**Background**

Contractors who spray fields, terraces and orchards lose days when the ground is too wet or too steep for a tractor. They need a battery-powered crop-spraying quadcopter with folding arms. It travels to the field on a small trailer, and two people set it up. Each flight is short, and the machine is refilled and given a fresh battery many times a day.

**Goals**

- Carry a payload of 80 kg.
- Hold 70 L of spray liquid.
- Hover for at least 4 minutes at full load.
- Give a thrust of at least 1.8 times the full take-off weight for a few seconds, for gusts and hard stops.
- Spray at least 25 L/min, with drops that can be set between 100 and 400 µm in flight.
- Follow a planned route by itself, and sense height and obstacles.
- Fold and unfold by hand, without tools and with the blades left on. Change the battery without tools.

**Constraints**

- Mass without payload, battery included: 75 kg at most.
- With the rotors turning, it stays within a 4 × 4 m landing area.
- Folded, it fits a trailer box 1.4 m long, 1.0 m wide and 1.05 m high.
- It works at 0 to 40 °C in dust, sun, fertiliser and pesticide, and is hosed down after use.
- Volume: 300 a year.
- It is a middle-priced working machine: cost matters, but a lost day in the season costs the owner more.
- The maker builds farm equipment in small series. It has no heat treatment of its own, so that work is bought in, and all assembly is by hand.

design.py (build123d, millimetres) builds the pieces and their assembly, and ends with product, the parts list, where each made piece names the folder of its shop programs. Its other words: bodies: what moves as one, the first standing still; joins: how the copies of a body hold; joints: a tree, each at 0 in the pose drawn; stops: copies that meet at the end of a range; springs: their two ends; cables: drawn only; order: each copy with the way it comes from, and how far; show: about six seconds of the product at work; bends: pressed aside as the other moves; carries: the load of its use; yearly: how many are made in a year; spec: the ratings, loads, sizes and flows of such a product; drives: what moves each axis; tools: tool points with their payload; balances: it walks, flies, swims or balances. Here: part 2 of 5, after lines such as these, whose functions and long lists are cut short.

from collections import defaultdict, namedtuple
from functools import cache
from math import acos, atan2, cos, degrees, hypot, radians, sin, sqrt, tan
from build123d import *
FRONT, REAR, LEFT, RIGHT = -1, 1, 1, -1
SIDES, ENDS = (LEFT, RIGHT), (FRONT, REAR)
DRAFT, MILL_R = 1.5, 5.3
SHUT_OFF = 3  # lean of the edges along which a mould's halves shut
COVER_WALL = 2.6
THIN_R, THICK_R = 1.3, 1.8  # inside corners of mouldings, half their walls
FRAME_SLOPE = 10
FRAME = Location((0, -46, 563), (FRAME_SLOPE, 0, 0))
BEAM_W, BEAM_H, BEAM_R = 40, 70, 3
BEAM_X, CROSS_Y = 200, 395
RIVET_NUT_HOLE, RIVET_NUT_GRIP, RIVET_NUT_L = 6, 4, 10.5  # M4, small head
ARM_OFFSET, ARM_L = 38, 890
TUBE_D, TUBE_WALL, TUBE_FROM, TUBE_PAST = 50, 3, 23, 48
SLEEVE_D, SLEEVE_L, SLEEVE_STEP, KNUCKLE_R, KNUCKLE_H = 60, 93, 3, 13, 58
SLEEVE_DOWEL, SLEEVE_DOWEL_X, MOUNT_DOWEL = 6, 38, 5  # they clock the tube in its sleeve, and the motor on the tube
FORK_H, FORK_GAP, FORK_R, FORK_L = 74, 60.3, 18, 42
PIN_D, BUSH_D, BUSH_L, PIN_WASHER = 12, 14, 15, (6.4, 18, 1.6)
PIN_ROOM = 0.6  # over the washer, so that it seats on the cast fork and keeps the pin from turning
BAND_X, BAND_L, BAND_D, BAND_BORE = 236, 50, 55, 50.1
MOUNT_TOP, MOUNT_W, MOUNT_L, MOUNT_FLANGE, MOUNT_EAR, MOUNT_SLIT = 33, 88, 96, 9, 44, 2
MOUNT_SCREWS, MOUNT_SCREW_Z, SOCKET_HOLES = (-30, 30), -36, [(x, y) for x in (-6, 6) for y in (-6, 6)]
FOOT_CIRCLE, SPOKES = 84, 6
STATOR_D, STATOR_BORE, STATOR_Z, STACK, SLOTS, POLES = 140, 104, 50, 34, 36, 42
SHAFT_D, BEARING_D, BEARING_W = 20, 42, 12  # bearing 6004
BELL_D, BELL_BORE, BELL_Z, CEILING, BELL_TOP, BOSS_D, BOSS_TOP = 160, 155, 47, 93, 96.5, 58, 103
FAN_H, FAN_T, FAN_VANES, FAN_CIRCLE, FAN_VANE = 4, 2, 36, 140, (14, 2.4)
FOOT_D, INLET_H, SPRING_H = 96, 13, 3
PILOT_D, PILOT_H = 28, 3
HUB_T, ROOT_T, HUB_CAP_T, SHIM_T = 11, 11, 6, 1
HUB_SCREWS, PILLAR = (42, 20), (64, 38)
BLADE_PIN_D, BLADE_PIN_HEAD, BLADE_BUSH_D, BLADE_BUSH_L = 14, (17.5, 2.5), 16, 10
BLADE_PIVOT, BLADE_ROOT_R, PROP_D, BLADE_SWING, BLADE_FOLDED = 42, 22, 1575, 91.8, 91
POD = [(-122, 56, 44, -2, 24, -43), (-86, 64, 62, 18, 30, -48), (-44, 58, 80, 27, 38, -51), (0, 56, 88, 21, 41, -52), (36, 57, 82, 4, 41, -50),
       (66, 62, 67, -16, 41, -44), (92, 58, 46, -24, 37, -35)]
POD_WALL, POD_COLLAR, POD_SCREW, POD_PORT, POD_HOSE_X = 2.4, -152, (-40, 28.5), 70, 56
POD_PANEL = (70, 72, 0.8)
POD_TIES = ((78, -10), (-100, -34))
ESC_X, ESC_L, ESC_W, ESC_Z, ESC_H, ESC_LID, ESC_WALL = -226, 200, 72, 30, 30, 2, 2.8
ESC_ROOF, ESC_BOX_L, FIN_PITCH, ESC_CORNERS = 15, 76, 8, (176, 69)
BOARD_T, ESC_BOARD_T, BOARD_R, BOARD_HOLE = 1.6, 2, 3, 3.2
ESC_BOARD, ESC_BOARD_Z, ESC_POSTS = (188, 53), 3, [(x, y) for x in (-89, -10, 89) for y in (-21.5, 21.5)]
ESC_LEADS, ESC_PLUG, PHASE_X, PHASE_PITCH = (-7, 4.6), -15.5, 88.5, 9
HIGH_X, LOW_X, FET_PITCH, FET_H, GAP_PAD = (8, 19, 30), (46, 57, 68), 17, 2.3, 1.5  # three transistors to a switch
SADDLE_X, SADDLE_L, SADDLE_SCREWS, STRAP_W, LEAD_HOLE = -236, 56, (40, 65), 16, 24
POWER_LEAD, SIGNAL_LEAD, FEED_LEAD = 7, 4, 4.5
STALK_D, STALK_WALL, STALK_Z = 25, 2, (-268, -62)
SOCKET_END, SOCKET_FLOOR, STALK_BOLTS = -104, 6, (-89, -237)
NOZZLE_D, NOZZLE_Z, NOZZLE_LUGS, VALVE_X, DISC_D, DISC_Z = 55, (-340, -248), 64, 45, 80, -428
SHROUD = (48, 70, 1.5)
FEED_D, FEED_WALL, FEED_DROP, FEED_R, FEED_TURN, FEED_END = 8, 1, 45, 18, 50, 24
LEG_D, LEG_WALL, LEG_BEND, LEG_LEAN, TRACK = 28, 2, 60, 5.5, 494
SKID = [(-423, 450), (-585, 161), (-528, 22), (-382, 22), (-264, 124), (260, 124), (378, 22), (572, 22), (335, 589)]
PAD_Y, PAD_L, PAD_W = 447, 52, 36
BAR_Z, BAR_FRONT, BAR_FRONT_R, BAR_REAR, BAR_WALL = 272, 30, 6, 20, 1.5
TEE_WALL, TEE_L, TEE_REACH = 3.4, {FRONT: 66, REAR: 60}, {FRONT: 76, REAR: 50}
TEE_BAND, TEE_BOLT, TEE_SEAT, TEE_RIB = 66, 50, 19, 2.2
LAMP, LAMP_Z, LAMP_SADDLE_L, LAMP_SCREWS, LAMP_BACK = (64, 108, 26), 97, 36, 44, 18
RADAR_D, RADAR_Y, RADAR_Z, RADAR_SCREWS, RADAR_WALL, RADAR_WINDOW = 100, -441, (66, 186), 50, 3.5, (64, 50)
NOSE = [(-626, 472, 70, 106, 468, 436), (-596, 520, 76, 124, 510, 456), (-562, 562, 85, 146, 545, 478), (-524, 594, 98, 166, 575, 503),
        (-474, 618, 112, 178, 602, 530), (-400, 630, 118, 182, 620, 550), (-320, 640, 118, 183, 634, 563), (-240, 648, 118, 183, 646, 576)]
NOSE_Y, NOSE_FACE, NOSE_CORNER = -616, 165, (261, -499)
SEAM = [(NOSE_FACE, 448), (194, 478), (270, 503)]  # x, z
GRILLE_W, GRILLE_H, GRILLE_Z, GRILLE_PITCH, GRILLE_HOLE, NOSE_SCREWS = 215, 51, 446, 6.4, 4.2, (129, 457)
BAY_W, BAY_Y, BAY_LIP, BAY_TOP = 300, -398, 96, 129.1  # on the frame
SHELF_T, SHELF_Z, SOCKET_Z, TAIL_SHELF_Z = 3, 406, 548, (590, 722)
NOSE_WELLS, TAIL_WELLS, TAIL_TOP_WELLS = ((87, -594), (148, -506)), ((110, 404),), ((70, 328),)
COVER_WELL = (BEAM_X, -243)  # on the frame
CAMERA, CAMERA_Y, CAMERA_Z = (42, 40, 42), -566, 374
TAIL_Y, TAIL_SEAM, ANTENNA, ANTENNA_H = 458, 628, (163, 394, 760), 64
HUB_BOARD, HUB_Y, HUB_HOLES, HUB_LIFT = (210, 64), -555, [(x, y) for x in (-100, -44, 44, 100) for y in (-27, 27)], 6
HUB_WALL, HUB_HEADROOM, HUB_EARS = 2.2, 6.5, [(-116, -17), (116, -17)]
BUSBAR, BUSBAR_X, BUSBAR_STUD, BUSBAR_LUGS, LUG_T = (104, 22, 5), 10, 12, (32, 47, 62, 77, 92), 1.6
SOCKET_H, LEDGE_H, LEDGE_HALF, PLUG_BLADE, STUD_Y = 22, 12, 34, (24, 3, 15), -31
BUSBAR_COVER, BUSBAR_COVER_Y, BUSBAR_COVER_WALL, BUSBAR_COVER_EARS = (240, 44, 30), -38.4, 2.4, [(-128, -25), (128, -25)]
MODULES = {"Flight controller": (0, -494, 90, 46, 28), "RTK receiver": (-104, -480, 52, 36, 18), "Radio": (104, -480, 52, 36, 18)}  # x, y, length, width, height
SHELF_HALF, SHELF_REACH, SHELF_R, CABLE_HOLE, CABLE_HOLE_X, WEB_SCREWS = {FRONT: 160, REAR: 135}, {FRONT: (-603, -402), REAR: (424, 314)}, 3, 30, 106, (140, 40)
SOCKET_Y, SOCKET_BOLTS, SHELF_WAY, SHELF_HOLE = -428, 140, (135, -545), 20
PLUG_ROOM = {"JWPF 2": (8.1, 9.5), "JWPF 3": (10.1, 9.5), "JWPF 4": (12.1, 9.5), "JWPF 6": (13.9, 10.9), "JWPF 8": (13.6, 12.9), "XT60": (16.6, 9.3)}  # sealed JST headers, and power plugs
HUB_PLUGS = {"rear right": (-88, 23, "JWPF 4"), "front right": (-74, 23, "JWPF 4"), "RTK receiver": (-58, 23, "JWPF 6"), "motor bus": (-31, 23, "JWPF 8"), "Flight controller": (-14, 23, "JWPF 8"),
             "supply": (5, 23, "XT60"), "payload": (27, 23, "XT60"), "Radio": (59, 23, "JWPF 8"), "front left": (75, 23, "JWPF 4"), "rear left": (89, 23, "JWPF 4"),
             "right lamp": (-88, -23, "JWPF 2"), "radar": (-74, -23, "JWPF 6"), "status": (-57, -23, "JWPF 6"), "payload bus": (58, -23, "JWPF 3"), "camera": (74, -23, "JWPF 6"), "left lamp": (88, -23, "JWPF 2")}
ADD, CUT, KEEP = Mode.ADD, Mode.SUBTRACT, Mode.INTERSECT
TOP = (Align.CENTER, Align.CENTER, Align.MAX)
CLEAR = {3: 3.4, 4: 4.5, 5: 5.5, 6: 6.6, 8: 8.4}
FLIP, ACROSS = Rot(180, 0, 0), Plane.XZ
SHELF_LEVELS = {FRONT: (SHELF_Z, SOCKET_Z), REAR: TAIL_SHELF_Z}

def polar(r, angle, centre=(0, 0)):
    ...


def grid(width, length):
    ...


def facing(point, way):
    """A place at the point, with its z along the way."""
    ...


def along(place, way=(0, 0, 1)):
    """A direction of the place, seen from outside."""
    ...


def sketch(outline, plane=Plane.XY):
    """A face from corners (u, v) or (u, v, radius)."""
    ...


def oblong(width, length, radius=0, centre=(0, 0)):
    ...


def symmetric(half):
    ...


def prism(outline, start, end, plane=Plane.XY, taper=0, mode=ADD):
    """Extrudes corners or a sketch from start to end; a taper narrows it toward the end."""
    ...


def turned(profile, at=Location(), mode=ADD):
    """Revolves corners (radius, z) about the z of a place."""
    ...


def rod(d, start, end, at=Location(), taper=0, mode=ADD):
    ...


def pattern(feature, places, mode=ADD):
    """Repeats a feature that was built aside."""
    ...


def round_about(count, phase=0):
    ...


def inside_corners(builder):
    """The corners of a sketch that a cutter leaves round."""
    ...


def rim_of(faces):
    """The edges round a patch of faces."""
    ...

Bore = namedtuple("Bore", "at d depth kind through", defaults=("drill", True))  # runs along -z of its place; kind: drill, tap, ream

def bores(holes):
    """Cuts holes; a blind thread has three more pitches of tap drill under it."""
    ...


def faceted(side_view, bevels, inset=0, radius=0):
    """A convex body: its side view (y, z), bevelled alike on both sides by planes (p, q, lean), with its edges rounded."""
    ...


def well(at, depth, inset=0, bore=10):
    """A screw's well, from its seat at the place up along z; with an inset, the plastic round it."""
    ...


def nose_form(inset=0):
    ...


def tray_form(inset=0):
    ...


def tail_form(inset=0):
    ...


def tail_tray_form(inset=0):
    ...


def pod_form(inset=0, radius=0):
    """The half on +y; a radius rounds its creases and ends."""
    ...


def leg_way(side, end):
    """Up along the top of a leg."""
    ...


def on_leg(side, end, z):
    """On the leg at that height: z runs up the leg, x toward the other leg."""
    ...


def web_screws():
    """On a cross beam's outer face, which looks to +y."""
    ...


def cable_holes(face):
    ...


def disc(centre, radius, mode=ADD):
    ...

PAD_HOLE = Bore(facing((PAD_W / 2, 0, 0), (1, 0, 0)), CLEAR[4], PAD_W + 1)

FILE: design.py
@cache
def make_foot_pad():
    """Its sole is ridged so that one half lies flat, whichever way the skid leans."""
    sole = SKID[2][1] * cos(radians(LEG_LEAN))
    with BuildPart() as pad:
        prism(symmetric([(0, -sole / cos(radians(LEG_LEAN))), (PAD_W / 2, PAD_W / 2 * tan(radians(LEG_LEAN)) - sole / cos(radians(LEG_LEAN)), 3), (PAD_W / 2, 12)]), -PAD_L / 2, PAD_L / 2, Plane.XZ)
        prism(symmetric([(PAD_L / 2 - 3, -26), (PAD_L / 2, -13), (5, 9, 4)]), -20, 20, Plane.YZ, mode=KEEP)
        prism([(-LEG_D / 2, -LEG_D / 2, LEG_D / 2 - 0.1), (LEG_D / 2, -LEG_D / 2, LEG_D / 2 - 0.1), (LEG_D / 2, 20), (-LEG_D / 2, 20)], -PAD_L, PAD_L, Plane.XZ, mode=CUT)
        bores([PAD_HOLE])
    return pad.part


def bar_place(end):
    """The middle of a cross bar: x along it, z as near as may be along the legs."""
    leg = on_leg(LEFT, end, BAR_Z)
    return Plane(origin=(0, leg.position.Y, BAR_Z), x_dir=(1, 0, 0), z_dir=(0, along(leg).Y, along(leg).Z)).location


def bar_length(end):
    """It reaches from leg to leg."""
    lean = abs(leg_way(LEFT, end).X)
    return round(2 * (on_leg(LEFT, end, BAR_Z).position.X - LEG_D / 2 - lean * (BAR_FRONT if end == FRONT else BAR_REAR) / 2) - 0.3, 1)


def radar_bolts(size):
    return [Pos(side * 42, 0, size / 2) for side in SIDES]


SLEEVE_SIZE, SLEEVE_WALL, RADAR_W = BAR_FRONT + 5, 2.4, 124


def bar_holes(size):
    """The screws lie on the lower wall; the upper one lets them through."""
    return [hole for p in radar_bolts(size) for hole in (Bore(p, 10.5, 4), Bore(p * Pos(0, 0, -size) * FLIP, CLEAR[5], 4))]


def front_bar_holes():
    x = (on_leg(LEFT, FRONT, BAR_Z) * tee_bolts()[1]).position.X
    return bar_holes(BAR_FRONT) + [Bore(facing((side * x, BAR_FRONT / 2, 0), (0, 1, 0)), CLEAR[4], BAR_FRONT + 1) for side in SIDES]


def square_tube(size, wall, radius, length, holes):
    with BuildPart() as tube:
        prism(oblong(size, size, radius), -length / 2, length / 2, Plane.YZ)
        prism(oblong(size - 2 * wall, size - 2 * wall, radius - wall), -length / 2, length / 2, Plane.YZ, mode=CUT)
        bores(holes)
    return tube.part


@cache
def make_front_bar():
    return square_tube(BAR_FRONT, BAR_WALL, BAR_FRONT_R, bar_length(FRONT), front_bar_holes())


@cache
def make_radar_sleeve():
    return square_tube(SLEEVE_SIZE, SLEEVE_WALL, BAR_FRONT_R + SLEEVE_WALL, RADAR_W, bar_holes(SLEEVE_SIZE))


@cache
def make_rear_bar():
    with BuildPart() as bar:
        Cylinder(BAR_REAR / 2, bar_length(REAR), rotation=(0, 90, 0))
        Cylinder(BAR_REAR / 2 - BAR_WALL, bar_length(REAR), rotation=(0, 90, 0), mode=CUT)
    return bar.part


TEE_GAP, TEE_FLANGE = 0.5, 4.2


def tee_branch(end):
    """In a tee, whose z is the leg: z runs along the bar."""
    return Rot(0, degrees(acos(-leg_way(LEFT, end).X)), 0)


def tee_screws(end):
    spots = [(28, 26.5), (TEE_BAND, 25.5)] if end == FRONT else [(27, 20.5)]
    return [(p.X, p.Z) for p in ((tee_branch(end) * Pos(way * across, 0, out)).position for out, across in spots for way in (1, -1))]


def tee_bolts():
    """Seats of the bolts that pin a front tee to its leg and to its bar."""
    return [facing(((tee_branch(FRONT) * Pos(0, 0, out)).position + (0, TEE_SEAT, 0)), (0, 1, 0)) for out in (0, TEE_BOLT)]


def tee_trim():
    """On a front tee: a band round its mouth, gussets to its inner ears, and a ribbed seat for each bolt."""
    branch = tee_branch(FRONT)
    face = Plane(origin=(0, 0, 0), x_dir=along(branch), z_dir=(0, 1, 0))
    with BuildPart() as trim:
        prism(tee_trough(TEE_WALL + 1.6), TEE_BAND - 4, TEE_BAND + 4, Plane(branch))
        prism(oblong(7, 60, 0, (TEE_BAND, 0)), -2, 30, face, taper=DRAFT, mode=KEEP)
        for way in (1, -1):
            prism([(28, way * 12), (TEE_BOLT + 6, way * 17), (31, way * 31.5), (22, way * 26)], TEE_GAP, TEE_GAP + TEE_FLANGE - 0.4, face, taper=DRAFT)
        for length, middle, turn in ((42, TEE_BOLT - 13, 0), (30, 0, tee_branch(FRONT).orientation.Y)):
            with BuildSketch(mode=Mode.PRIVATE) as rim:
                with Locations((middle, 0)):
                    SlotOverall(length, 16, rotation=-turn)
            prism(rim.sketch, TEE_SEAT - 4, TEE_SEAT + TEE_RIB, face, taper=DRAFT)
            prism(offset(rim.sketch, -2.2, mode=Mode.PRIVATE), TEE_SEAT, TEE_SEAT + 5, face, taper=-DRAFT, mode=CUT)
    return trim.part


def tee_trough(grow):
    half = BAR_FRONT / 2 + grow
    return symmetric([(half + 0.3, -2), (half, half, BAR_FRONT_R + grow)])


@cache
def make_tee_half(end, hand):
    """Half of the clamp that joins a cross bar to a leg."""
    size, branch, flat = BAR_FRONT if end == FRONT else BAR_REAR, tee_branch(end), Plane(origin=(0, 0, 0), x_dir=(1, 0, 0), z_dir=(0, 1, 0))
    with BuildPart() as half:
        rod(LEG_D + 2 * TEE_WALL, -TEE_L[end] / 2, TEE_L[end] / 2)
        if end == FRONT:
            prism(tee_trough(TEE_WALL), 0, TEE_REACH[end], Plane(branch))
            add(tee_trim())
            for seat in tee_bolts():
                rod(CLEAR[4], -TEE_SEAT, 1, seat, taper=-0.5, mode=CUT)
        else:
            rod(size + 2 * TEE_WALL, 0, TEE_REACH[end], branch)
            fillet(half.edges(Select.NEW), THICK_R)
        for x, z in tee_screws(end):
            root = (branch * Pos(0, 0, (branch.inverse() * Pos(x, 0, z)).position.Z)).position
            with BuildSketch(mode=Mode.PRIVATE) as ear:
                with BuildLine(mode=Mode.PRIVATE) as line:
                    Line((x, -z), (root.X, -root.Z) if x > 40 else (0, -root.Z))
                SlotArc(line.edge(), 13)
            prism(ear.sketch, TEE_GAP, TEE_GAP + TEE_FLANGE, flat, taper=DRAFT)
            rod(CLEAR[4], -1, 8, facing((x, 0, z), (0, 1, 0)), taper=-0.5, mode=CUT)
        rod(LEG_D, -TEE_L[end], TEE_L[end], mode=CUT)
        if end == FRONT:
            prism(tee_trough(0), 0, TEE_REACH[end] + 1, Plane(branch), mode=CUT)
        else:
            rod(size, 0, TEE_REACH[end] + 1, branch, mode=CUT)
        split(bisect_by=flat.offset(TEE_GAP))
        if hand < 0:
            mirror(about=Plane.XZ, mode=Mode.REPLACE)
    return half.part


RADAR_SEAT = bar_place(FRONT) * Pos(0, 0, -SLEEVE_SIZE / 2)  # the bracket's place


def radar_form(inset=0):
    floor, y = RADAR_Z[1], bar_place(FRONT).position.Y
    side_view = [(y - 28, 300), (y - 26, 232), (RADAR_Y - 54, floor), (RADAR_Y + 70, floor), (RADAR_Y + 160, 300)]
    return RADAR_SEAT.inverse() * faceted(side_view, [((RADAR_W / 2, -500, 260), (RADAR_W / 2, -400, 206), -2)], inset, 6)


def radar_holes():
    return [Bore(RADAR_SEAT.inverse() * Pos(x, RADAR_Y + y, RADAR_Z[1]) * FLIP, d, RADAR_WALL + 1) for x, y, d in [(0, 0, 14), *[(*spot, CLEAR[4]) for spot in grid(RADAR_SCREWS, RADAR_SCREWS)]]]


def radar_pin(bolt):
    with BuildPart() as pin:
        rod(3.8, 1, -70, bolt, taper=-0.5)
    return pin.part


def radar_window():
    with BuildPart() as window:
        prism(oblong(*RADAR_WINDOW, 8, (0, RADAR_WINDOW[1] / 2 + 8)), -20, -60, taper=-DRAFT)
    return window.part


@cache
def make_radar_bracket(drilled=True):
    with BuildPart() as bracket:
        add(radar_form())
        add(radar_form(RADAR_WALL), mode=CUT)
        for bolt in radar_bolts(0):
            add(Solid.make_cone(5, 6, 60, Plane(bolt * FLIP)) & radar_form(1.5))
            add(radar_pin(bolt), mode=CUT)
        add(radar_window(), mode=CUT)
        split(bisect_by=Plane.XY, keep=Keep.BOTTOM)
        if drilled:
            bores(radar_holes())
    return bracket.part


def saddle_section(d, back, span):
    """The section of a half clamp with a flat back."""
    with BuildSketch() as section:
        add(sketch([(-span / 2 - 5, 0.5, 1), (span / 2 + 5, 0.5, 1), (span / 2 + 5, back, 2), (-span / 2 - 5, back, 2)]))
        Circle(d / 2, mode=CUT)
    return section.sketch


STRAP_GAP, STRAP_SEAT = 0.5, 5.5


def strap_section(d, span, edge=1):
    with BuildSketch() as section:
        Circle(d / 2 + 3)
        Rectangle(2 * span, 2 * span, align=(Align.CENTER, Align.MIN), mode=CUT)
        add(sketch(oblong(span + 10, STRAP_SEAT - STRAP_GAP, edge, (0, -(STRAP_SEAT + STRAP_GAP) / 2))))
        Circle(d / 2, mode=CUT)
        with Locations((0, -STRAP_GAP)):
            Rectangle(2 * span, 2 * span, align=(Align.CENTER, Align.MIN), mode=CUT)
    return section.sketch


def extruded(section, length, holes):
    """A length of a profile, along x."""
    with BuildPart() as piece:
        prism(section, -length / 2, length / 2, Plane.YZ)
        bores(holes)
    return piece.part


LAMP_SPOTS = [(0, -LAMP_SCREWS / 2), (0, LAMP_SCREWS / 2)]


def saddle_holes(spots, back):
    return [Bore(Pos(x, y, back), CLEAR[5], back + 1) for x, y in spots]


def strap_holes(spots):
    return [Bore(Pos(x, y, -STRAP_SEAT) * FLIP, CLEAR[5], 6) for x, y in spots]


@cache
def make_lamp_saddle():
    return extruded(saddle_section(LEG_D, LAMP_BACK, LAMP_SCREWS), LAMP_SADDLE_L, saddle_holes(LAMP_SPOTS, LAMP_BACK))


@cache
def make_lamp_strap():
    return extruded(strap_section(LEG_D, LAMP_SCREWS), LAMP_SADDLE_L, strap_holes(LAMP_SPOTS))


# ---------------------------------------------------------------- arms
ALONG_X = Rot(0, 90, 0)


SLEEVE_BORE, SLEEVE_TURNED, SLEEVE_EYE = TUBE_D + 0.2, 50, Bore(Pos(0, ARM_OFFSET, KNUCKLE_H / 2), BUSH_D - 0.02, KNUCKLE_H, "ream")


def sleeve_dowels():
    return [Bore(Rot(turn, 0, 0) * Pos(SLEEVE_DOWEL_X, 0, SLEEVE_D / 2), SLEEVE_DOWEL - 0.03, (SLEEVE_D - TUBE_D) / 2 + TUBE_WALL, "ream") for turn in (0, 180)]


@cache
def make_arm_sleeve(stock=0):
    """The root of an arm; its knuckle lies on +y. With stock, the casting."""
    with BuildPart() as sleeve:
        rod(SLEEVE_D, -SLEEVE_STEP, SLEEVE_L, ALONG_X)
        rod(SLEEVE_D - 3.2, -KNUCKLE_R, 0, ALONG_X)  # swings clear of the cradle
        with BuildSketch():
            disc((0, ARM_OFFSET), KNUCKLE_R)
            Rectangle(2 * KNUCKLE_R, ARM_OFFSET, align=(Align.CENTER, Align.MIN))
        extrude(amount=KNUCKLE_H / 2, both=True)
        if stock:
            rod(SLEEVE_D + 2 * stock, SLEEVE_L - SLEEVE_TURNED, SLEEVE_L + stock, ALONG_X)
            bores([SLEEVE_EYE._replace(d=BUSH_D - 2 * stock)])
        else:
            bores([SLEEVE_EYE, *sleeve_dowels()])
            turned([(0, SLEEVE_L), (SLEEVE_BORE / 2 + 0.8, SLEEVE_L), (0, SLEEVE_L - SLEEVE_BORE / 2 - 0.8)], ALONG_X, CUT)
        rod(SLEEVE_BORE - 2 * stock, TUBE_FROM + stock, SLEEVE_L + stock, ALONG_X, mode=CUT)
        rod(TUBE_D - 2 * TUBE_WALL, -KNUCKLE_R, SLEEVE_L, ALONG_X, mode=CUT)
    return sleeve.part


PIN_END = PIN_ROOM - FORK_H
PIN_THREAD = Bore(Pos(0, 0, PIN_END) * FLIP, 6, 13, "tap", False)


def pin_profile():
    r = PIN_D / 2 - 0.02
    return [(0, 3), (9.2, 3), (9.7, 2.5), (9.7, 0), (r, 0), (r, PIN_END + 0.8), (r - 0.8, PIN_END), (0, PIN_END)]


@cache
def make_hinge_pin():
    with BuildPart() as pin:
        turned(pin_profile())
        bores([PIN_THREAD])
    return pin.part


@cache
def make_band():
    with BuildPart() as band:
        turned(oblong((BAND_D - BAND_BORE) / 2, BAND_L, 0, ((BAND_D + BAND_BORE) / 4, 0)))
    return band.part


FEET, MOUNT_DOWELS = ([polar(FOOT_CIRCLE / 2, a) for a in angles] for angles in ((60, 120, 240, 300), (0, 180)))


def mount_section():
    with BuildSketch() as section:
        Circle(TUBE_D / 2 + 5)
        add(sketch(symmetric([(MOUNT_W / 2, MOUNT_TOP, 1), (MOUNT_W / 2, MOUNT_TOP - MOUNT_FLANGE, 1), (28, MOUNT_TOP - MOUNT_FLANGE), (20, 10)])))
        add(sketch(symmetric([(11, -20), (11, -MOUNT_EAR, 1)])))
        Circle(TUBE_D / 2 + 0.05, mode=CUT)
    return section.sketch


def mount_holes():
    holes = [Bore(Pos(x, y, MOUNT_TOP), CLEAR[6], MOUNT_FLANGE + 1) for x, y in FEET]
    holes += [Bore(Pos(x, y, MOUNT_TOP), MOUNT_DOWEL - 0.03, MOUNT_FLANGE + 1, "ream") for x, y in MOUNT_DOWELS]
    for x in MOUNT_SCREWS:
        holes += [Bore(facing((x, -11, MOUNT_SCREW_Z), (0, -1, 0)), CLEAR[6], 10.5), Bore(facing((x, 11, MOUNT_SCREW_Z), (0, 1, 0)), 6, 10.5, "tap")]
    holes += [Bore(facing((POD_SCREW[0], side * MOUNT_W / 2, POD_SCREW[1]), (0, side, 0)), 4, 11, "tap", False) for side in SIDES]
    return holes + [Bore(Pos(x, y, -MOUNT_EAR) * FLIP, 4, 10, "tap", False) for x, y in SOCKET_HOLES]


@cache
def make_motor_mount():
    with BuildPart() as mount:
        add(extruded(mount_section(), MOUNT_L, mount_holes()))
        Box(MOUNT_L, MOUNT_SLIT, MOUNT_EAR, align=TOP, mode=CUT)
    return mount.part


# ---------------------------------------------------------------- motors
STATOR_TOP = STATOR_Z + STACK
BEARING_Z = (MOUNT_TOP + BEARING_W, MOUNT_TOP + 3 * BEARING_W)
BEARING_LIP = MOUNT_TOP + 4 * BEARING_W
HUB_Z = BOSS_TOP + HUB_T
ROOT_Z = HUB_Z + SHIM_T + ROOT_T / 2
HUB_TOP = HUB_Z + 2 * SHIM_T + ROOT_T + HUB_CAP_T
HUB_SPOTS = grid(*HUB_SCREWS)
FAN_SPOTS = [polar(FAN_CIRCLE / 2, 120 * k) for k in range(3)]


def spoked_window(inner, outer, spoke, radius, boss=0):
    """The opening between two spokes."""
    with BuildSketch() as window:
        Circle(outer)
        Circle(inner, mode=CUT)
        reach = spoke / 2 / sin(radians(180 / SPOKES))
        apex = polar(reach, 180 / SPOKES)
        Polygon(apex, polar(2 * outer, 0, apex), polar(2 * outer, 360 / SPOKES, apex), align=None, mode=KEEP)
        for k in range(2 * bool(boss)):
            disc(polar(FOOT_CIRCLE / 2, k * 360 / SPOKES), boss, CUT)
        offset(offset(window.sketch, -radius, mode=Mode.PRIVATE), radius, mode=Mode.REPLACE)
    return window.sketch


def carrier_profile():
    """The foot is turned down into the windows, and so opens them sideways: 3000 mm2 of inlet for the fan."""
    seat, bore, foot, shoulder = STATOR_BORE / 2 - 0.03, BEARING_D / 2 - 0.01, FOOT_D / 2, STATOR_BORE / 2 + 2.5
    return [(bore + 0.5, MOUNT_TOP), (foot - 0.5, MOUNT_TOP), (foot, MOUNT_TOP + 0.5), (foot, MOUNT_TOP + INLET_H), (shoulder, MOUNT_TOP + INLET_H), (shoulder, STATOR_Z), (seat, STATOR_Z),
            (seat, STATOR_TOP - 0.8), (seat - 0.8, STATOR_TOP), (bore - 2.5, STATOR_TOP), (bore - 2.5, BEARING_LIP), (bore, BEARING_LIP), (bore, MOUNT_TOP + 0.5)]


@cache
def carrier_window():
    return spoked_window(BEARING_D / 2 + 4, STATOR_BORE / 2 - 3, 4, 2, 6.5)


def carrier_holes():
    return ([Bore(Pos(x, y, MOUNT_TOP) * FLIP, 6, 13, "tap", False) for x, y in FEET]
            + [Bore(Pos(x, y, MOUNT_TOP) * FLIP, MOUNT_DOWEL + 0.1, 8, through=False) for x, y in MOUNT_DOWELS])


@cache
def make_stator_carrier():
    with BuildPart() as carrier:
        turned(carrier_profile())
        for turn in round_about(SPOKES):
            prism(turn * carrier_window(), MOUNT_TOP, STATOR_TOP, mode=CUT)
        bores(carrier_holes())
    return carrier.part


def bell_profile():
    rim, bore, shaft = BELL_D / 2, BELL_BORE / 2, SHAFT_D / 2 - 0.02
    return [(bore + 0.5, BELL_Z), (rim - 0.5, BELL_Z), (rim, BELL_Z + 0.5), (rim, BELL_TOP - 0.5), (rim - 0.5, BELL_TOP), (BOSS_D / 2, BELL_TOP), (BOSS_D / 2, BOSS_TOP - 0.5),
            (BOSS_D / 2 - 0.5, BOSS_TOP), (shaft, BOSS_TOP), (shaft, CEILING), (bore - 2.5, CEILING), (bore - 2.5, STATOR_TOP), (bore, STATOR_TOP), (bore, BELL_Z + 0.5)]


def bell_holes():
    return [Bore(Pos(x, y, BOSS_TOP), 6, BOSS_TOP - CEILING + 1, "tap") for x, y in HUB_SPOTS] + [Bore(Pos(x, y, BELL_TOP), 3, BELL_TOP - CEILING + 1, "tap") for x, y in FAN_SPOTS]


@cache
def make_rotor_bell():
    with BuildPart() as bell:
        turned(bell_profile())
        window = spoked_window(BOSS_D / 2 + 6, FAN_CIRCLE / 2 - 6, 14, 6)
        for turn in round_about(SPOKES):
            prism(turn * window, CEILING, BELL_TOP, mode=CUT)
        bores(bell_holes())
    return bell.part


SHAFT_END = BEARING_Z[0] + 0.3
SHAFT_THREAD = Bore(Pos(0, 0, SHAFT_END) * FLIP, 8, 16, "tap", False)


def shaft_profile():
    r, head = SHAFT_D / 2, PILOT_D / 2 - 0.02
    return [(0, SHAFT_END), (r - 0.8, SHAFT_END), (r, SHAFT_END + 0.8), (r, BOSS_TOP), (head, BOSS_TOP), (head, BOSS_TOP + PILOT_H - 0.5), (head - 0.5, BOSS_TOP + PILOT_H), (0, BOSS_TOP + PILOT_H)]


@cache
def make_rotor_shaft():
    with BuildPart() as shaft:
        turned(shaft_profile())
        bores([SHAFT_THREAD])
    return shaft.part


def ring_profile(bore, outside, length):
    return [(bore / 2, 0), (outside / 2 - 0.3, 0), (outside / 2, 0.3), (outside / 2, length - 0.3), (outside / 2 - 0.3, length), (bore / 2, length)]


OUTER_SPACER, INNER_SPACER, END_WASHER = (37, BEARING_D - 0.1, BEARING_W), (SHAFT_D + 0.1, 26, BEARING_W), (CLEAR[8], 26, 3)
SPRING_SEAT = (*OUTER_SPACER[:2], BEARING_W - SPRING_H)


def ring(sizes):
    with BuildPart() as piece:
        turned(ring_profile(*sizes))
    return piece.part


@cache
def make_outer_spacer():
    return ring(OUTER_SPACER)


@cache
def make_spring_seat():
    return ring(SPRING_SEAT)


@cache
def make_inner_spacer():
    return ring(INNER_SPACER)


@cache
def make_end_washer():
    return ring(END_WASHER)


@cache
def make_cooling_cover():
    """A flat fan on the bell: air is drawn up through the stator and flung out at the rim."""
    with BuildPart() as vane:
        prism(oblong(*FAN_VANE, 0, ((BELL_D - FAN_VANE[0] - 1) / 2, 0)), FAN_H, 0, taper=2)
    with BuildPart() as cover:
        rod(BELL_D, FAN_H, FAN_H + FAN_T, taper=3)
        rod(BOSS_D + 1, 0, 10, mode=CUT)
        pattern(vane.part, round_about(FAN_VANES, 0.5))
        for x, y in FAN_SPOTS:
            rod(7, FAN_H, 0, Pos(x, y), taper=3)
            rod(CLEAR[3], -1, 10, Pos(x, y), taper=-1, mode=CUT)
    return cover.part


def hub_outline():
    with BuildSketch() as outline:
        SlotCenterToCenter(2 * BLADE_PIVOT, 36, rotation=90)
        RectangleRounded(PILLAR[0], PILLAR[1] + 6, 4)
        fillet(inside_corners(outline), MILL_R)
    return outline.sketch


PIVOT_SPOTS = [(0, BLADE_PIVOT), (0, -BLADE_PIVOT)]
HUB_RECESSES = [((0, 0), PILOT_D + 0.1, PILOT_H + 0.1), *[(spot, BLADE_PIN_HEAD[0] + 0.5, BLADE_PIN_HEAD[1]) for spot in PIVOT_SPOTS]]


def hub_holes():
    return [Bore(Pos(x, y, HUB_T), BLADE_PIN_D - 0.03, HUB_T + 1, "ream") for x, y in PIVOT_SPOTS] + [Bore(Pos(x, y, HUB_T + ROOT_T + 2 * SHIM_T), CLEAR[6], HUB_T + ROOT_T + 2 * SHIM_T + 1) for x, y in HUB_SPOTS]


@cache
def make_blade_hub():
    """Lower jaw of the blade clamp. The pillar spaces the cap and stops the blades."""
    with BuildPart() as hub:
        extrude(hub_outline(), HUB_T)
        prism(oblong(*PILLAR, 2), HUB_T, HUB_T + ROOT_T + 2 * SHIM_T)
        prism(oblong(26, 28, 6), HUB_T, HUB_T + ROOT_T + 2 * SHIM_T, mode=CUT)
        for spot, d, depth in HUB_RECESSES:
            rod(d, 0, depth, Pos(*spot), mode=CUT)
        bores(hub_holes())
    return hub.part


def cap_eyes():
    return [Bore(Pos(x, y, HUB_CAP_T), BLADE_PIN_D + 0.03, HUB_CAP_T + 1, "ream") for x, y in PIVOT_SPOTS]


@cache
def make_hub_cap():
    with BuildPart() as cap:
        extrude(hub_outline(), HUB_CAP_T)
        bores([Bore(Pos(x, y, HUB_CAP_T), CLEAR[6], HUB_CAP_T) for x, y in HUB_SPOTS] + cap_eyes())
    return cap.part


BLADE_PIN_L = HUB_TOP - BOSS_TOP - 0.5  # it ends inside the cap, so that its screw sets the blade's friction
BLADE_PIN_THREAD = Bore(Pos(0, 0, BLADE_PIN_L), 8, 16, "tap", False)


def blade_pin_profile():
    r, head, high = BLADE_PIN_D / 2, BLADE_PIN_HEAD[0] / 2, BLADE_PIN_HEAD[1]
    return [(0, 0), (head - 0.5, 0), (head, 0.5), (head, high), (r, high), (r, BLADE_PIN_L - 0.8), (r - 0.8, BLADE_PIN_L), (0, BLADE_PIN_L)]


@cache
def make_blade_pin():
    """A plain shank, borne by both jaws: 100 MPa in bending at the blade's greatest pull of 7.6 kN.."""
    with BuildPart() as pin:
        turned(blade_pin_profile())
        bores([BLADE_PIN_THREAD])
    return pin.part


# ---------------------------------------------------------------- speed controllers
SADDLE_SPOTS, STRAP_SPOTS = grid(*SADDLE_SCREWS), [(0, side * SADDLE_SCREWS[1] / 2) for side in SIDES]
ESC_FEET = [(SADDLE_X - ESC_X + x, y) for x, y in SADDLE_SPOTS]
FET_FIELD, FET_TOP = oblong(LOW_X[-1] - HIGH_X[0] + 10, 2 * FET_PITCH + 10, 1, ((HIGH_X[0] + LOW_X[-1]) / 2, 0)), ESC_BOARD_Z + ESC_BOARD_T + FET_H
ESC_BOSS_H, PHASE_WAYS, PHASE_Z = 19, [k * PHASE_PITCH for k in (-1, 0, 1)], ESC_BOARD_Z + ESC_BOARD_T + POWER_LEAD / 2
LID_SPOTS = grid(*ESC_CORNERS)


def esc_room():
    with BuildPart() as room:
        prism(oblong(ESC_L - 2 * ESC_WALL, ESC_W - 2 * ESC_WALL, 4), 0, ESC_ROOF - ESC_WALL, taper=3)
        prism(oblong(ESC_BOX_L - 2 * ESC_WALL - 2, ESC_W - 2 * ESC_WALL - 2, 4, ((ESC_BOX_L - ESC_L) / 2, 0)), ESC_ROOF - ESC_WALL, ESC_H - ESC_WALL, taper=3)
        for x, y in ESC_FEET:
            rod(9, 0, ESC_H, Pos(x, y), taper=-2, mode=CUT)
        for x, y in LID_SPOTS:
            rod(6.4, 0, ESC_H, Pos(x, y), taper=-2, mode=CUT)
        prism(FET_FIELD, FET_TOP + GAP_PAD, ESC_ROOF, taper=-5, mode=CUT)  # reaches down to the transistors
    return room.part

def phase_notch():
    with BuildPart() as notch:
        prism(symmetric([(PHASE_PITCH + 4.4, -1), (PHASE_PITCH + 3.7, PHASE_Z + 3.6, 3)]), ESC_L / 2 - ESC_WALL - 2, ESC_L / 2 + 2, Plane.YZ)
        split(bisect_by=Plane(origin=(ESC_L / 2 + 1, 0, 0), z_dir=(-1, 0, -tan(radians(SHUT_OFF)))))
    return notch.part


@cache
def esc_casting():
    """As die-cast: a low finned roof over the transistors, a high one over the capacitors."""
    with BuildPart() as fin:
        prism(oblong(2.8, ESC_W - 2), ESC_ROOF, ESC_H - 1, taper=2)
    with BuildPart() as housing:
        prism(oblong(ESC_L, ESC_W, 6), 0, ESC_ROOF, taper=2)
        prism(oblong(ESC_BOX_L - 1.6, ESC_W - 1.6, 6, ((ESC_BOX_L - ESC_L) / 2, 0)), ESC_ROOF, ESC_H, taper=2)
        pattern(fin.part, [Pos(ESC_BOX_L - ESC_L / 2 + (k + 0.8) * FIN_PITCH, 0) for k in range((ESC_L - ESC_BOX_L - 6) // FIN_PITCH)])
        for x, y in ESC_FEET:
            rod(10, 0, ESC_BOSS_H, Pos(x, y), taper=2)
        for x, y in LID_SPOTS:
            rod(7, 0, ESC_ROOF - 2, Pos(x, y), taper=2)
        add(esc_room(), mode=CUT)
        for x, y in ESC_POSTS:
            rod(6, ESC_BOARD_Z + ESC_BOARD_T, (ESC_H if x < ESC_BOX_L - ESC_L / 2 else ESC_ROOF) - 1, Pos(x, y), taper=-2)
        add(phase_notch(), mode=CUT)
    return housing.part


def esc_holes():
    return ([Bore(Pos(x, y, 0) * FLIP, 5, 11.5, "tap", False) for x, y in ESC_FEET] + [Bore(Pos(x, y, 0) * FLIP, 3, 7.5, "tap", False) for x, y in LID_SPOTS]
            + [Bore(Pos(x, y, ESC_BOARD_Z + ESC_BOARD_T) * FLIP, 3, 6, "tap", False) for x, y in ESC_POSTS])


@cache
def make_controller_housing():
    with BuildPart() as housing:
        add(esc_casting())
        bores(esc_holes())
    return housing.part


@cache
def make_controller_lid():
    with BuildPart() as lid:
        with BuildSketch():
            RectangleRounded(ESC_L, ESC_W, 6)
            for spots, screw in ((ESC_FEET, 5), (LID_SPOTS, 3)):
                for spot in spots:
                    disc(spot, CLEAR[screw] / 2 + 2.75)
                    disc(spot, CLEAR[screw] / 2, CUT)
            disc((SADDLE_X - ESC_X, 0), LEAD_HOLE / 2 + 3, CUT)  # clears the grommet's flange
        extrude(amount=ESC_LID)
    return lid.part


def board(size, thickness, holes, leads=()):
    with BuildPart() as bare:
        with BuildSketch():
            RectangleRounded(*size, BOARD_R)
            with Locations(*holes):
                Circle(BOARD_HOLE / 2, mode=CUT)
            for spot in leads:
                disc(spot, 2.2, CUT)
        extrude(amount=thickness)
    return bare.part


@cache
def make_controller_board():
    return board(ESC_BOARD, ESC_BOARD_T, ESC_POSTS, [(ESC_LEADS[0], side * ESC_LEADS[1]) for side in SIDES] + [(PHASE_X, y) for y in PHASE_WAYS])


def controller_saddle_holes():
    return saddle_holes(SADDLE_SPOTS, ESC_Z - ESC_LID) + [Bore(Pos(0, 0, ESC_Z - ESC_LID), LEAD_HOLE, 9)]


@cache
def make_controller_saddle():
    return extruded(saddle_section(TUBE_D, ESC_Z - ESC_LID, SADDLE_SCREWS[1]), SADDLE_L, controller_saddle_holes())


@cache
def make_controller_strap():
    with BuildPart() as strap:
        prism(strap_section(TUBE_D, SADDLE_SCREWS[1], 0), -STRAP_W / 2, STRAP_W / 2, Plane.YZ)
        prism(oblong(STRAP_W, SADDLE_SCREWS[1] + 10, 4), -STRAP_GAP, -TUBE_D, taper=1, mode=KEEP)
        for hole in strap_holes(STRAP_SPOTS):
            rod(hole.d, -hole.depth, 1, hole.at, taper=-0.5, mode=CUT)
    return strap.part


# ---------------------------------------------------------------- pods and nozzles
def pod_wells(hand):
    """Seats of the screws in a half that is drawn on +y, with the holes under them."""
    wells = [(facing((POD_SCREW[0], MOUNT_W / 2 + POD_WALL, POD_SCREW[1]), (0, 1, 0)), CLEAR[4])]
    return wells + [(facing((x, POD_WALL + 0.1 if hand > 0 else 11, z), (0, 1, 0)), 3.9 if hand > 0 else 2.8) for x, z in POD_TIES]


def pod_boss(seat, hole):
    """Where a screw's boss ends, below its seat."""
    return -POD_WALL if hole > 3 else 0.1 - seat.position.Y


def pod_openings():
    """For the motor, the tube, the nozzle's socket, the hose and the phase leads."""
    lean = tan(radians(SHUT_OFF))
    with BuildPart() as openings:
        prism([(-5, ESC_Z + 3 - 20 * lean), (15, ESC_Z + 3, 2), (15, ESC_Z + 14, 2), (-5, ESC_Z + 14 + 20 * lean)], POD[0][0] - 6, POD[0][0] + 6, Plane.YZ)
        split(bisect_by=Plane(origin=(POD[0][0] - 2, 15, 0), z_dir=(1, -lean, 0)))
        rod(BELL_D + 4, MOUNT_TOP + 5, 120)
        rod(POD_PORT, -100, -40)
        rod(15, -100, -36, Pos(POD_HOSE_X, 0))
        rod(TUBE_D + 0.3, POD_COLLAR - 40, POD_COLLAR + 8, ALONG_X)
    return openings.part


def pod_panel():
    """It follows the end face, which is skewed for draft."""
    end = Plane(origin=(POD[-1][0], 0, 8), x_dir=(-sin(radians(1)), cos(radians(1)), 0), z_dir=(cos(radians(1)), sin(radians(1)), 0))
    with BuildPart() as panel:
        prism(oblong(*POD_PANEL[:2], 8), -POD_PANEL[2], 20, end, taper=-3)
    return panel.part


def pod_vent():
    with BuildPart() as vent:
        prism(oblong(4, 10, 1.5), 58, 100, Plane(Rot(-90, 0, 0)), taper=-SHUT_OFF)
    return vent.part


def pod_vents():
    return [Pos(-66 + 15 * k, 0, 14 - 0.55 * (k - 1.5) ** 2) * Rot(0, 18, 0) for k in range(6)]


@cache
def make_pod_half(hand):
    """The half on +y takes the screws that tie the two together."""
    with BuildPart() as room:
        add(pod_form(POD_WALL, POD_WALL / 2))
        for seat, hole in pod_wells(hand):
            add(well(seat, 70, POD_WALL - 0.2, 8.6), mode=CUT)
            if seat.position.Z > POD_TIES[-1][1]:  # the lowest well runs into the floor's crease
                fillet(room.edges(Select.NEW), POD_WALL / 2)
    with BuildPart() as half:
        add(pod_form())
        add(room.part, mode=CUT)
        for seat, hole in pod_wells(hand):
            rod(7.6, pod_boss(seat, hole), -1, seat, taper=-1)
            add(well(seat, 70, 0, 8.6), mode=CUT)
            rod(hole, -13, 1, seat, taper=-0.5, mode=CUT)
        pattern(pod_vent(), pod_vents(), CUT)
        add([pod_openings(), pod_panel()], mode=CUT)
        if hand < 0:
            mirror(about=Plane.XZ, mode=Mode.REPLACE)
    return half.part


def cross_bolt(z, across):
    return facing((0, across / 2, z), (0, 1, 0))


STALK_SEAT = STALK_D / 2 + 0.1
STALK_BOSS = 33
STALK_BORE = [(0, SOCKET_END), (STALK_SEAT + 0.3, SOCKET_END), (STALK_SEAT, STALK_Z[1]), (STALK_SEAT - 0.3, -MOUNT_EAR - SOCKET_FLOOR), (0, -MOUNT_EAR - SOCKET_FLOOR)]


@cache
def make_stalk_socket():
    """A funnel that closes the pod from below and takes the stalk."""
    top, rim = -MOUNT_EAR, POD_PORT / 2 - 0.6
    with BuildPart() as socket:
        turned([(0, top), (STALK_SEAT + 2.6, top), (STALK_SEAT + 3.2, -72), (STALK_SEAT + 5.4, -72), (rim - 2.8, -52), (rim - 2.6, top - 3), (rim, top - 3), (rim, -53), (STALK_BOSS / 2, -79),
                (STALK_BOSS / 2, SOCKET_END + 6), (STALK_BOSS / 2 + 3.5, SOCKET_END + 4), (STALK_BOSS / 2 + 3.5, SOCKET_END), (0, SOCKET_END)])
        turned(STALK_BORE, mode=CUT)
        for x, y in SOCKET_HOLES:
            rod(CLEAR[4], top - SOCKET_FLOOR - 1, top + 1, Pos(x, y), taper=-0.5, mode=CUT)
        prism(oblong(7, 11, 2, (0, -15.5)), top - 16, top + 1, taper=-1, mode=CUT)  # way for the nozzle's lead
        rod(CLEAR[4], -30, 30, cross_bolt(STALK_BOLTS[0], 0), mode=CUT)
    return socket.part


def stalk_holes():
    return [Bore(cross_bolt(z, STALK_D), CLEAR[4], STALK_D + 1) for z in STALK_BOLTS]


@cache
def make_stalk():
    with BuildPart() as stalk:
        rod(STALK_D, *STALK_Z)
        rod(STALK_D - 2 * STALK_WALL, *STALK_Z, mode=CUT)
        bores(stalk_holes())
    return stalk.part


NOZZLE_SPOTS = [polar(NOZZLE_LUGS / 2, a) for a in (60, 180, 300)]
NOZZLE_EYES = [(spot, CLEAR[3]) for spot in NOZZLE_SPOTS] + [((VALVE_X, 0), 12.3)]
NOZZLE_FLANGE, NOZZLE_NECK = 4, 32


def nozzle_room():
    low, high = NOZZLE_Z
    with BuildPart() as room:
        turned([(0, low), (NOZZLE_D / 2 - 2.6, low), (NOZZLE_D / 2 - 4.2, high - 6, THIN_R), (NOZZLE_D / 2 - 8, high - 2.6, THIN_R), (STALK_SEAT + 3, high - 2.6, THIN_R),
                (STALK_SEAT + 2.6, STALK_Z[0] - 2.6), (9, STALK_Z[0] - 2.6), (9, STALK_Z[0]), (0, STALK_Z[0])])
    return room.part


def nozzle_holes():
    return [Bore(cross_bolt(STALK_BOLTS[1], NOZZLE_NECK + 1), CLEAR[4], NOZZLE_NECK + 2)]


@cache
def make_nozzle_body(drilled=True):
    """A cup over the disc motor's driver, with an ear for the valve."""
    low, high = NOZZLE_Z
    with BuildPart() as rib:
        prism(oblong(5.6, 3.6, 0, (NOZZLE_D / 2 - 1.2, 0)), low, high - 8, taper=0.7)
    with BuildPart() as body:
        turned([(0, low), (NOZZLE_D / 2, low), (NOZZLE_D / 2 - 1.6, high - 5), (NOZZLE_D / 2 - 7, high), (NOZZLE_NECK / 2, high, THIN_R), (NOZZLE_NECK / 2 - 0.3, high + 18), (0, high + 18)])
        with BuildSketch(mode=Mode.PRIVATE) as flange:
            for spot, width in [(spot, 11) for spot in NOZZLE_SPOTS] + [((VALVE_X, 0), 28)]:
                SlotCenterPoint((spot[0] / 2, spot[1] / 2), spot, width)
        prism(flange.sketch, low, low + NOZZLE_FLANGE, taper=DRAFT)
        pattern(rib.part, round_about(6, 0.5))
        add(nozzle_room(), mode=CUT)
        rod(2 * STALK_SEAT, STALK_Z[0], high + 19, taper=-0.5, mode=CUT)
        for spot, d in NOZZLE_EYES:
            rod(d, low - 1, low + NOZZLE_FLANGE + 1, Pos(*spot), taper=-0.5, mode=CUT)
        if drilled:
            bores(nozzle_holes())
    return body.part


DISC_VANES, DISC_VANE_TOP, DISC_HUB, DISC_FLOOR = 24, 7, 8, 2.5


@cache
def make_spray_disc():
    """Liquid lands near the hub, runs out between the vanes and leaves from the teeth."""
    with BuildPart() as vane:
        prism(oblong(12, 1.6, 0, (28, 0)), 2, DISC_VANE_TOP, taper=DRAFT)
        prism(oblong(1.6, 1.2, 0, (SHROUD[0] / 2 - 0.9, 0)), DISC_VANE_TOP, DISC_VANE_TOP + 1.2, taper=DRAFT)  # centres the shroud
        prism(oblong(2, 2, 0, (DISC_D / 2 - 2, 4)), 2, 5, taper=3)
    with BuildPart() as wheel:
        rod(DISC_D, 0, 2, taper=3)
        rod(14, 2, DISC_HUB, taper=DRAFT)
        pattern(vane.part, round_about(DISC_VANES))
        with BuildSketch(mode=Mode.PRIVATE) as flat:
            Circle(4.05)
            with Locations((3.05, 0)):
                Rectangle(4, 10, align=(Align.MIN, Align.CENTER), mode=CUT)
        prism(flat.sketch, DISC_FLOOR, DISC_HUB + 1, taper=-0.5, mode=CUT)
        rod(CLEAR[4], -1, 3, mode=CUT)
    return wheel.part


@cache
def make_disc_shroud():
    with BuildPart() as shroud:
        rod(SHROUD[1], 0, SHROUD[2])
        rod(SHROUD[0], 0, SHROUD[2], mode=CUT)
    return shroud.part


FEED_TOP = NOZZLE_Z[0] + 2


@cache
def make_feed_pipe():
    """From the valve down, and in toward the disc's hub."""
    with BuildPart() as pipe:
        with BuildLine(Plane.XZ) as path:
            Line((0, 0), (0, -FEED_DROP))
            RadiusArc((0, -FEED_DROP), polar(FEED_R, -FEED_TURN, (-FEED_R, -FEED_DROP)), FEED_R)
            Line(polar(FEED_R, -FEED_TURN, (-FEED_R, -FEED_DROP)), polar(FEED_END, -90 - FEED_TURN, polar(FEED_R, -FEED_TURN, (-FEED_R, -FEED_DROP))))
        with BuildSketch():
            Circle(FEED_D / 2)
            Circle(FEED_D / 2 - FEED_WALL, mode=CUT)
        sweep(path=path.wire())
    return pipe.part


# ---------------------------------------------------------------- nose and tail
def both_sides(spots, z):
    return [Pos(side * x, y, z) for x, y in spots for side in SIDES]


NOSE_SEATS = [p * FLIP for p in both_sides(NOSE_WELLS, SHELF_Z - COVER_WALL)]
TAIL_SEATS = [p * FLIP for p in both_sides(TAIL_WELLS, TAIL_SHELF_Z[0] - COVER_WALL)]
TAIL_TOP_SEATS = both_sides(TAIL_TOP_WELLS, TAIL_SHELF_Z[1] + SHELF_T + COVER_WALL)
COVER_SEATS = [FRAME * p for p in both_sides([COVER_WELL], BEAM_H / 2 + COVER_WALL)]
SEAM_GAP = 0.2


def shell(form, seats, inside=None):
    """Inside a builder: the form less its room, with a well round each screw's seat."""
    with BuildPart() as room:
        add(inside or form(COVER_WALL))
        for seat in seats:
            add(well(seat, 90, COVER_WALL), mode=CUT)
            fillet(room.edges(Select.NEW), THIN_R)
    add(form())
    add(room.part, mode=CUT)
    for seat in seats:
        add(well(seat, 90), mode=CUT)
        rod(CLEAR[4], -COVER_WALL - 1, 1, seat, taper=-1, mode=CUT)


def grille_outline(grow=0):
    with BuildSketch() as outline:
        with Locations((0, GRILLE_Z)):
            SlotOverall(GRILLE_W + 2 * grow, GRILLE_H + 2 * grow)
    return outline.sketch


def seam_outline(lift, far):
    """All that lies beyond the nose's seam, seen from the front."""
    return symmetric([*[(x, z + lift) for x, z in SEAM], (300, SEAM[-1][1] + lift), (300, far)])


def under_nose_cover():
    with BuildPart() as under:
        prism(seam_outline(SEAM_GAP, 300), 400, 700, ACROSS)
        prism(grille_outline(0.25), 590, 700, ACROSS)
        prism([(-499, 300), (-499, SEAM[-1][1] + SEAM_GAP), (-486, 536), (-400, 542), (-200, 578), (-200, 300)], -300, 300, Plane.YZ)
    return under.part


def behind_nose_cover():
    with BuildPart() as behind:
        prism([(-168, 300), (-302, 700), (-100, 700), (-100, 300)], -400, 400, Plane.YZ)
    return behind.part


def battery_bay(inset=0):
    """The opening that the battery drops through; an inset gives its lip."""
    with BuildPart() as bay:
        prism(oblong(BAY_W + 2 * inset, 400, 30 + inset, (0, BAY_Y - inset + 200)), BAY_LIP, BAY_LIP + 150, Plane(FRAME), taper=-3)
    return bay.part


def nose_screws():
    return [facing((side * NOSE_SCREWS[0], NOSE_Y + 0.19, NOSE_SCREWS[1]), (0, -1, 0)) for side in SIDES]


def nose_holes():
    return [Bore(p, 3.9, 4) for p in nose_screws()]


def nose_room():
    """Inside the cover, rounded along its flanks and round the bay's lip."""
    with BuildPart() as room:
        add(nose_form(COVER_WALL))
        roof = room.faces().filter_by(GeomType.BSPLINE)
        fillet([edge for edge in rim_of(roof) if abs(edge.center().X) > NOSE_FACE and edge.center().Y < NOSE[-1][0] - 1], THIN_R)
        add(battery_bay(COVER_WALL), mode=CUT)
        fillet(room.edges(Select.NEW).filter_by(GeomType.BSPLINE).filter_by(lambda edge: edge.length > 40), THIN_R)
    return room.part


@cache
def make_nose_cover(drilled=True):
    with BuildPart() as cover:
        shell(nose_form, COVER_SEATS, nose_room())
        add(battery_bay(), mode=CUT)
        add(under_nose_cover() - [well(seat, 90, COVER_WALL + 0.5) for seat in COVER_SEATS], mode=CUT)
        add(behind_nose_cover(), mode=CUT)
        split(bisect_by=Plane(FRAME).offset(BAY_TOP), keep=Keep.BOTTOM)
        if drilled:
            bores(nose_holes())
    return cover.part


def over_nose_tray():
    with BuildPart() as over:
        prism(seam_outline(0, 700), 300, 700, ACROSS)
        prism(grille_outline(), 600, 700, ACROSS)
        prism([(-481, 300), (-481 - 400 * tan(radians(SHUT_OFF)), 700), (-300, 700), (-300, 300)], -300, 300, Plane.YZ)
    return over.part


def tray_openings():
    """Two air inlets, and the camera's window."""
    with BuildPart() as openings:
        for side in SIDES:
            prism([(side * x, y, 4) for x, y in ((72, -584), (136, -584), (120, -553), (56, -553))], 390, 340, taper=-SHUT_OFF)
        prism(oblong(CAMERA[0] + 2, CAMERA[1] + 2, 3, (0, CAMERA_Y)), 390, 340, taper=-SHUT_OFF)
    return openings.part


@cache
def make_nose_tray():
    with BuildPart() as tray:
        shell(tray_form, NOSE_SEATS)
        add(over_nose_tray(), mode=CUT)
        add(tray_openings(), mode=CUT)
    return tray.part


GRILLE_DEPTH, GRILLE_WALL = 13, 2.2
GRILLE_PLACE = Pos(0, NOSE_Y, GRILLE_Z) * Rot(90, 0, 0)


@cache
def make_grille():
    """A honeycomb over the status light; its face is z = 0. The nose cover's screws go into its ears."""
    width, height, rise = GRILLE_W + 0.18, GRILLE_H + 0.18, GRILLE_PITCH * sqrt(3) / 2
    cells = [((i + j % 2 / 2) * GRILLE_PITCH, j * rise) for j in range(-3, 4) for i in range(-17, 17)]
    cells = [(x, y) for x, y in cells if hypot(max(abs(x) - (width - height) / 2, 0), y) < height / 2 - 6]
    with BuildPart() as cell:
        prism([polar(GRILLE_HOLE / sqrt(3), 30 + 60 * k) for k in range(6)], -GRILLE_WALL - 1, 1)
    with BuildPart() as grille:
        with BuildSketch(mode=Mode.PRIVATE) as rim:
            SlotOverall(width, height)
        prism(rim.sketch, -GRILLE_DEPTH, 0, taper=0.6)
        for side in SIDES:
            ear = Pos(side * NOSE_SCREWS[0], NOSE_SCREWS[1] - GRILLE_Z)
            prism(oblong(36, 11, 4, (side * (NOSE_SCREWS[0] - 12), NOSE_SCREWS[1] - GRILLE_Z)), -GRILLE_DEPTH, -GRILLE_DEPTH + 2.6, taper=DRAFT)
            rod(8, -GRILLE_DEPTH, -3.1, ear, taper=1)
            rod(2.9, -GRILLE_DEPTH - 1, 0, ear, taper=-0.5, mode=CUT)
        prism(offset(rim.sketch, -GRILLE_WALL, mode=Mode.PRIVATE), -GRILLE_DEPTH, -GRILLE_WALL, taper=1, mode=CUT)
        pattern(cell.part, [Pos(x, y) for x, y in cells], CUT)
    return grille.part


def under_tail_cover():
    with BuildPart() as under:
        prism([(200, 500), (200, 695), (380, 680), (388, TAIL_SEAM + SEAM_GAP), (500, TAIL_SEAM + SEAM_GAP), (500, 500)], -300, 300, Plane.YZ)
    return under.part


@cache
def make_tail_cover():
    with BuildPart() as cover:
        shell(tail_form, TAIL_TOP_SEATS)
        add(under_tail_cover(), mode=CUT)
        for p in both_sides([ANTENNA[:2]], ANTENNA[2]):
            rod(CLEAR[8], -5, 1, p, taper=-1, mode=CUT)
    return cover.part


def over_tail_tray():
    with BuildPart() as leg:  # room for the left leg
        prism([(146, 200), (146, 403, 18), (300, 403), (300, 200)], 640, 480, taper=SHUT_OFF)
    with BuildPart() as over:
        prism([(200, 800), (200, 562), (378, 582), (388, TAIL_SEAM), (500, TAIL_SEAM), (500, 800)], -300, 300, Plane.YZ)
        add([leg.part, mirror(leg.part, Plane.YZ, mode=Mode.PRIVATE)])
    return over.part


@cache
def make_tail_tray():
    with BuildPart() as tray:
        shell(tail_tray_form, TAIL_SEATS)
        add(over_tail_tray(), mode=CUT)
    return tray.part


def cross_place(end):
    return FRAME * Pos(0, end * CROSS_Y, 0) * Rot(0, 0, 0 if end == REAR else 180)


def shelf_path(end):
    """Corners (y, z) of a shelf's middle surface: lower flange, web on the cross beam, upper flange."""
    web = (cross_place(end) * Pos(0, (BEAM_W + SHELF_T) / 2, 0)).position
    low, high = (z + SHELF_T / 2 for z in SHELF_LEVELS[end])
    on_web = lambda z: (web.Y - (z - web.Z) * tan(radians(FRAME_SLOPE)), z)
    return [(SHELF_REACH[end][0], low), on_web(low), on_web(high), (SHELF_REACH[end][1], high)]


SHELF_CORNER = 20
CAMERA_SPOTS = [(side * 12, CAMERA_Y) for side in SIDES]
MODULE_SPOTS = {name: [(x + side * (length / 2 + 6), y) for side in SIDES] for name, (x, y, length, *_) in MODULES.items()}
JUNCTION = cross_place(REAR) * Plane(origin=(0, BEAM_W / 2 + SHELF_T, 52), x_dir=(1, 0, 0), z_dir=(0, 1, 0)).location
JUNCTION_SIZE = (80, 50, 22)


def shelf_nuts(end):
    """Rivet nuts for the covers and for what stands on a shelf."""
    low, high = (z + SHELF_T for z in SHELF_LEVELS[end])
    under = [p * FLIP for p in both_sides(NOSE_WELLS if end == FRONT else TAIL_WELLS, low - SHELF_T)]
    if end == REAR:
        return under + both_sides(TAIL_TOP_WELLS, high) + [JUNCTION * Pos(side * (JUNCTION_SIZE[0] / 2 + 6), 0) for side in SIDES]
    upper = both_sides([(SOCKET_BOLTS / 2, SOCKET_Y)], high) + [Pos(x, SOCKET_Y + y, high) for x, y in BUSBAR_COVER_EARS]
    return under + upper + [Pos(x, y, low) for spots in MODULE_SPOTS.values() for x, y in spots] + [Pos(x, HUB_Y + y, low) for x, y in HUB_EARS]


def shelf_holes(end):
    low = SHELF_LEVELS[end][0] + SHELF_T
    web = [Bore(cross_place(end) * p * Pos(0, 0, SHELF_T), CLEAR[4], SHELF_T + 1) for p in web_screws()]
    web += [Bore(cross_place(end) * p * Pos(0, 0, SHELF_T), CABLE_HOLE, SHELF_T + 1) for p in cable_holes(1)]
    nuts = [Bore(p, RIVET_NUT_HOLE, SHELF_T + 1) for p in shelf_nuts(end)]
    if end == REAR:
        return web + nuts
    return web + nuts + [Bore(Pos(x, y, low), CLEAR[3], SHELF_T + 1) for x, y in CAMERA_SPOTS] + [Bore(Pos(side * SHELF_WAY[0], SHELF_WAY[1], low), SHELF_HOLE, SHELF_T + 1) for side in SIDES]


@cache
def make_shelf(end):
    """A Z of sheet on a cross beam, for the electronics and the covers' screws.."""
    half, tip = SHELF_HALF[end], SHELF_REACH[end][0]
    with BuildPart() as shelf:
        with BuildSketch(Plane.YZ):
            with BuildLine():
                FilletPolyline(*shelf_path(end), radius=SHELF_R + SHELF_T / 2)
            trace(line_width=SHELF_T)
        extrude(amount=half, both=True)
        for side in SIDES:
            prism([(side * (half - SHELF_CORNER), tip), (side * half, tip), (side * half, tip - end * SHELF_CORNER)], SHELF_LEVELS[end][0] - 1, SHELF_LEVELS[end][0] + 5, mode=CUT)
        bores(shelf_holes(end))
    return shelf.part


@cache
def make_hub_board():
    return board(HUB_BOARD, BOARD_T, HUB_HOLES)


HUB_CEILING, EAR_T = HUB_LIFT + BOARD_T + HUB_HEADROOM, 3


def hood(outline, height, wall, spots):
    """Inside a builder: a box that is open below, with an ear for a screw at each end."""
    for x, y in spots:
        prism(oblong(22, 12, 4, (x - 5 * x / abs(x), y)), 0, EAR_T, taper=DRAFT)
        rod(CLEAR[4], -1, EAR_T + 1, Pos(x, y), taper=0.5, mode=CUT)
    prism(outline, 0, height, taper=1)
    fillet(faces().sort_by(Axis.Z)[-1].edges(), wall)
    add(hood_room(outline, height, wall), mode=CUT)


def hood_room(outline, height, wall):
    with BuildPart() as room:
        prism(offset(sketch(outline), -wall, mode=Mode.PRIVATE), 0, height - wall, taper=1)
        fillet(room.faces().sort_by(Axis.Z)[-1].edges(), wall / 2)
    return room.part


HUB_CASE = (oblong(*[size + 2 * HUB_WALL + 1.2 for size in HUB_BOARD], BOARD_R + HUB_WALL), HUB_CEILING + HUB_WALL, HUB_WALL)


@cache
def make_hub_case():
    """The board hangs on its posts, and only the sealed plugs stand out of its roof. Upside down, it is filled with potting to 3 mm over the board.."""
    with BuildPart() as case:
        hood(*HUB_CASE, HUB_EARS)
        for x, y in HUB_HOLES:
            rod(6, HUB_LIFT + BOARD_T, HUB_CEILING, Pos(x, y), taper=-1)
            rod(2.3, HUB_LIFT, HUB_CEILING, Pos(x, y), taper=0.5, mode=CUT)
        for x, y, kind in HUB_PLUGS.values():
            prism(oblong(*PLUG_ROOM[kind], 0.5, (x, y)), HUB_CEILING + HUB_WALL, HUB_CEILING, taper=-1, mode=CUT)
    return case.part


def busbar_holes():
    return [Bore(Pos(x, 0, BUSBAR[2]), 5, BUSBAR[2] + 1, "tap") for x in BUSBAR_LUGS]


@cache
def make_busbar():
    """110 mm2 of copper for one pole, with a thread for each lug.."""
    with BuildPart() as bar:
        prism(oblong(*BUSBAR[:2], 4, (BUSBAR[0] / 2, 0)), 0, BUSBAR[2])
        bores([Bore(Pos(BUSBAR_STUD, 0, BUSBAR[2]), CLEAR[8], BUSBAR[2])] + busbar_holes())
    return bar.part


STUD_X, SOCKET_STUD = BUSBAR_X + BUSBAR_STUD, Bore(Pos(0, STUD_Y, LEDGE_H + 12), 8, 12, "tap")
BUSBAR_HOOD = (oblong(*BUSBAR_COVER[:2], 5, (0, BUSBAR_COVER_Y)), BUSBAR_COVER[2], BUSBAR_COVER_WALL)
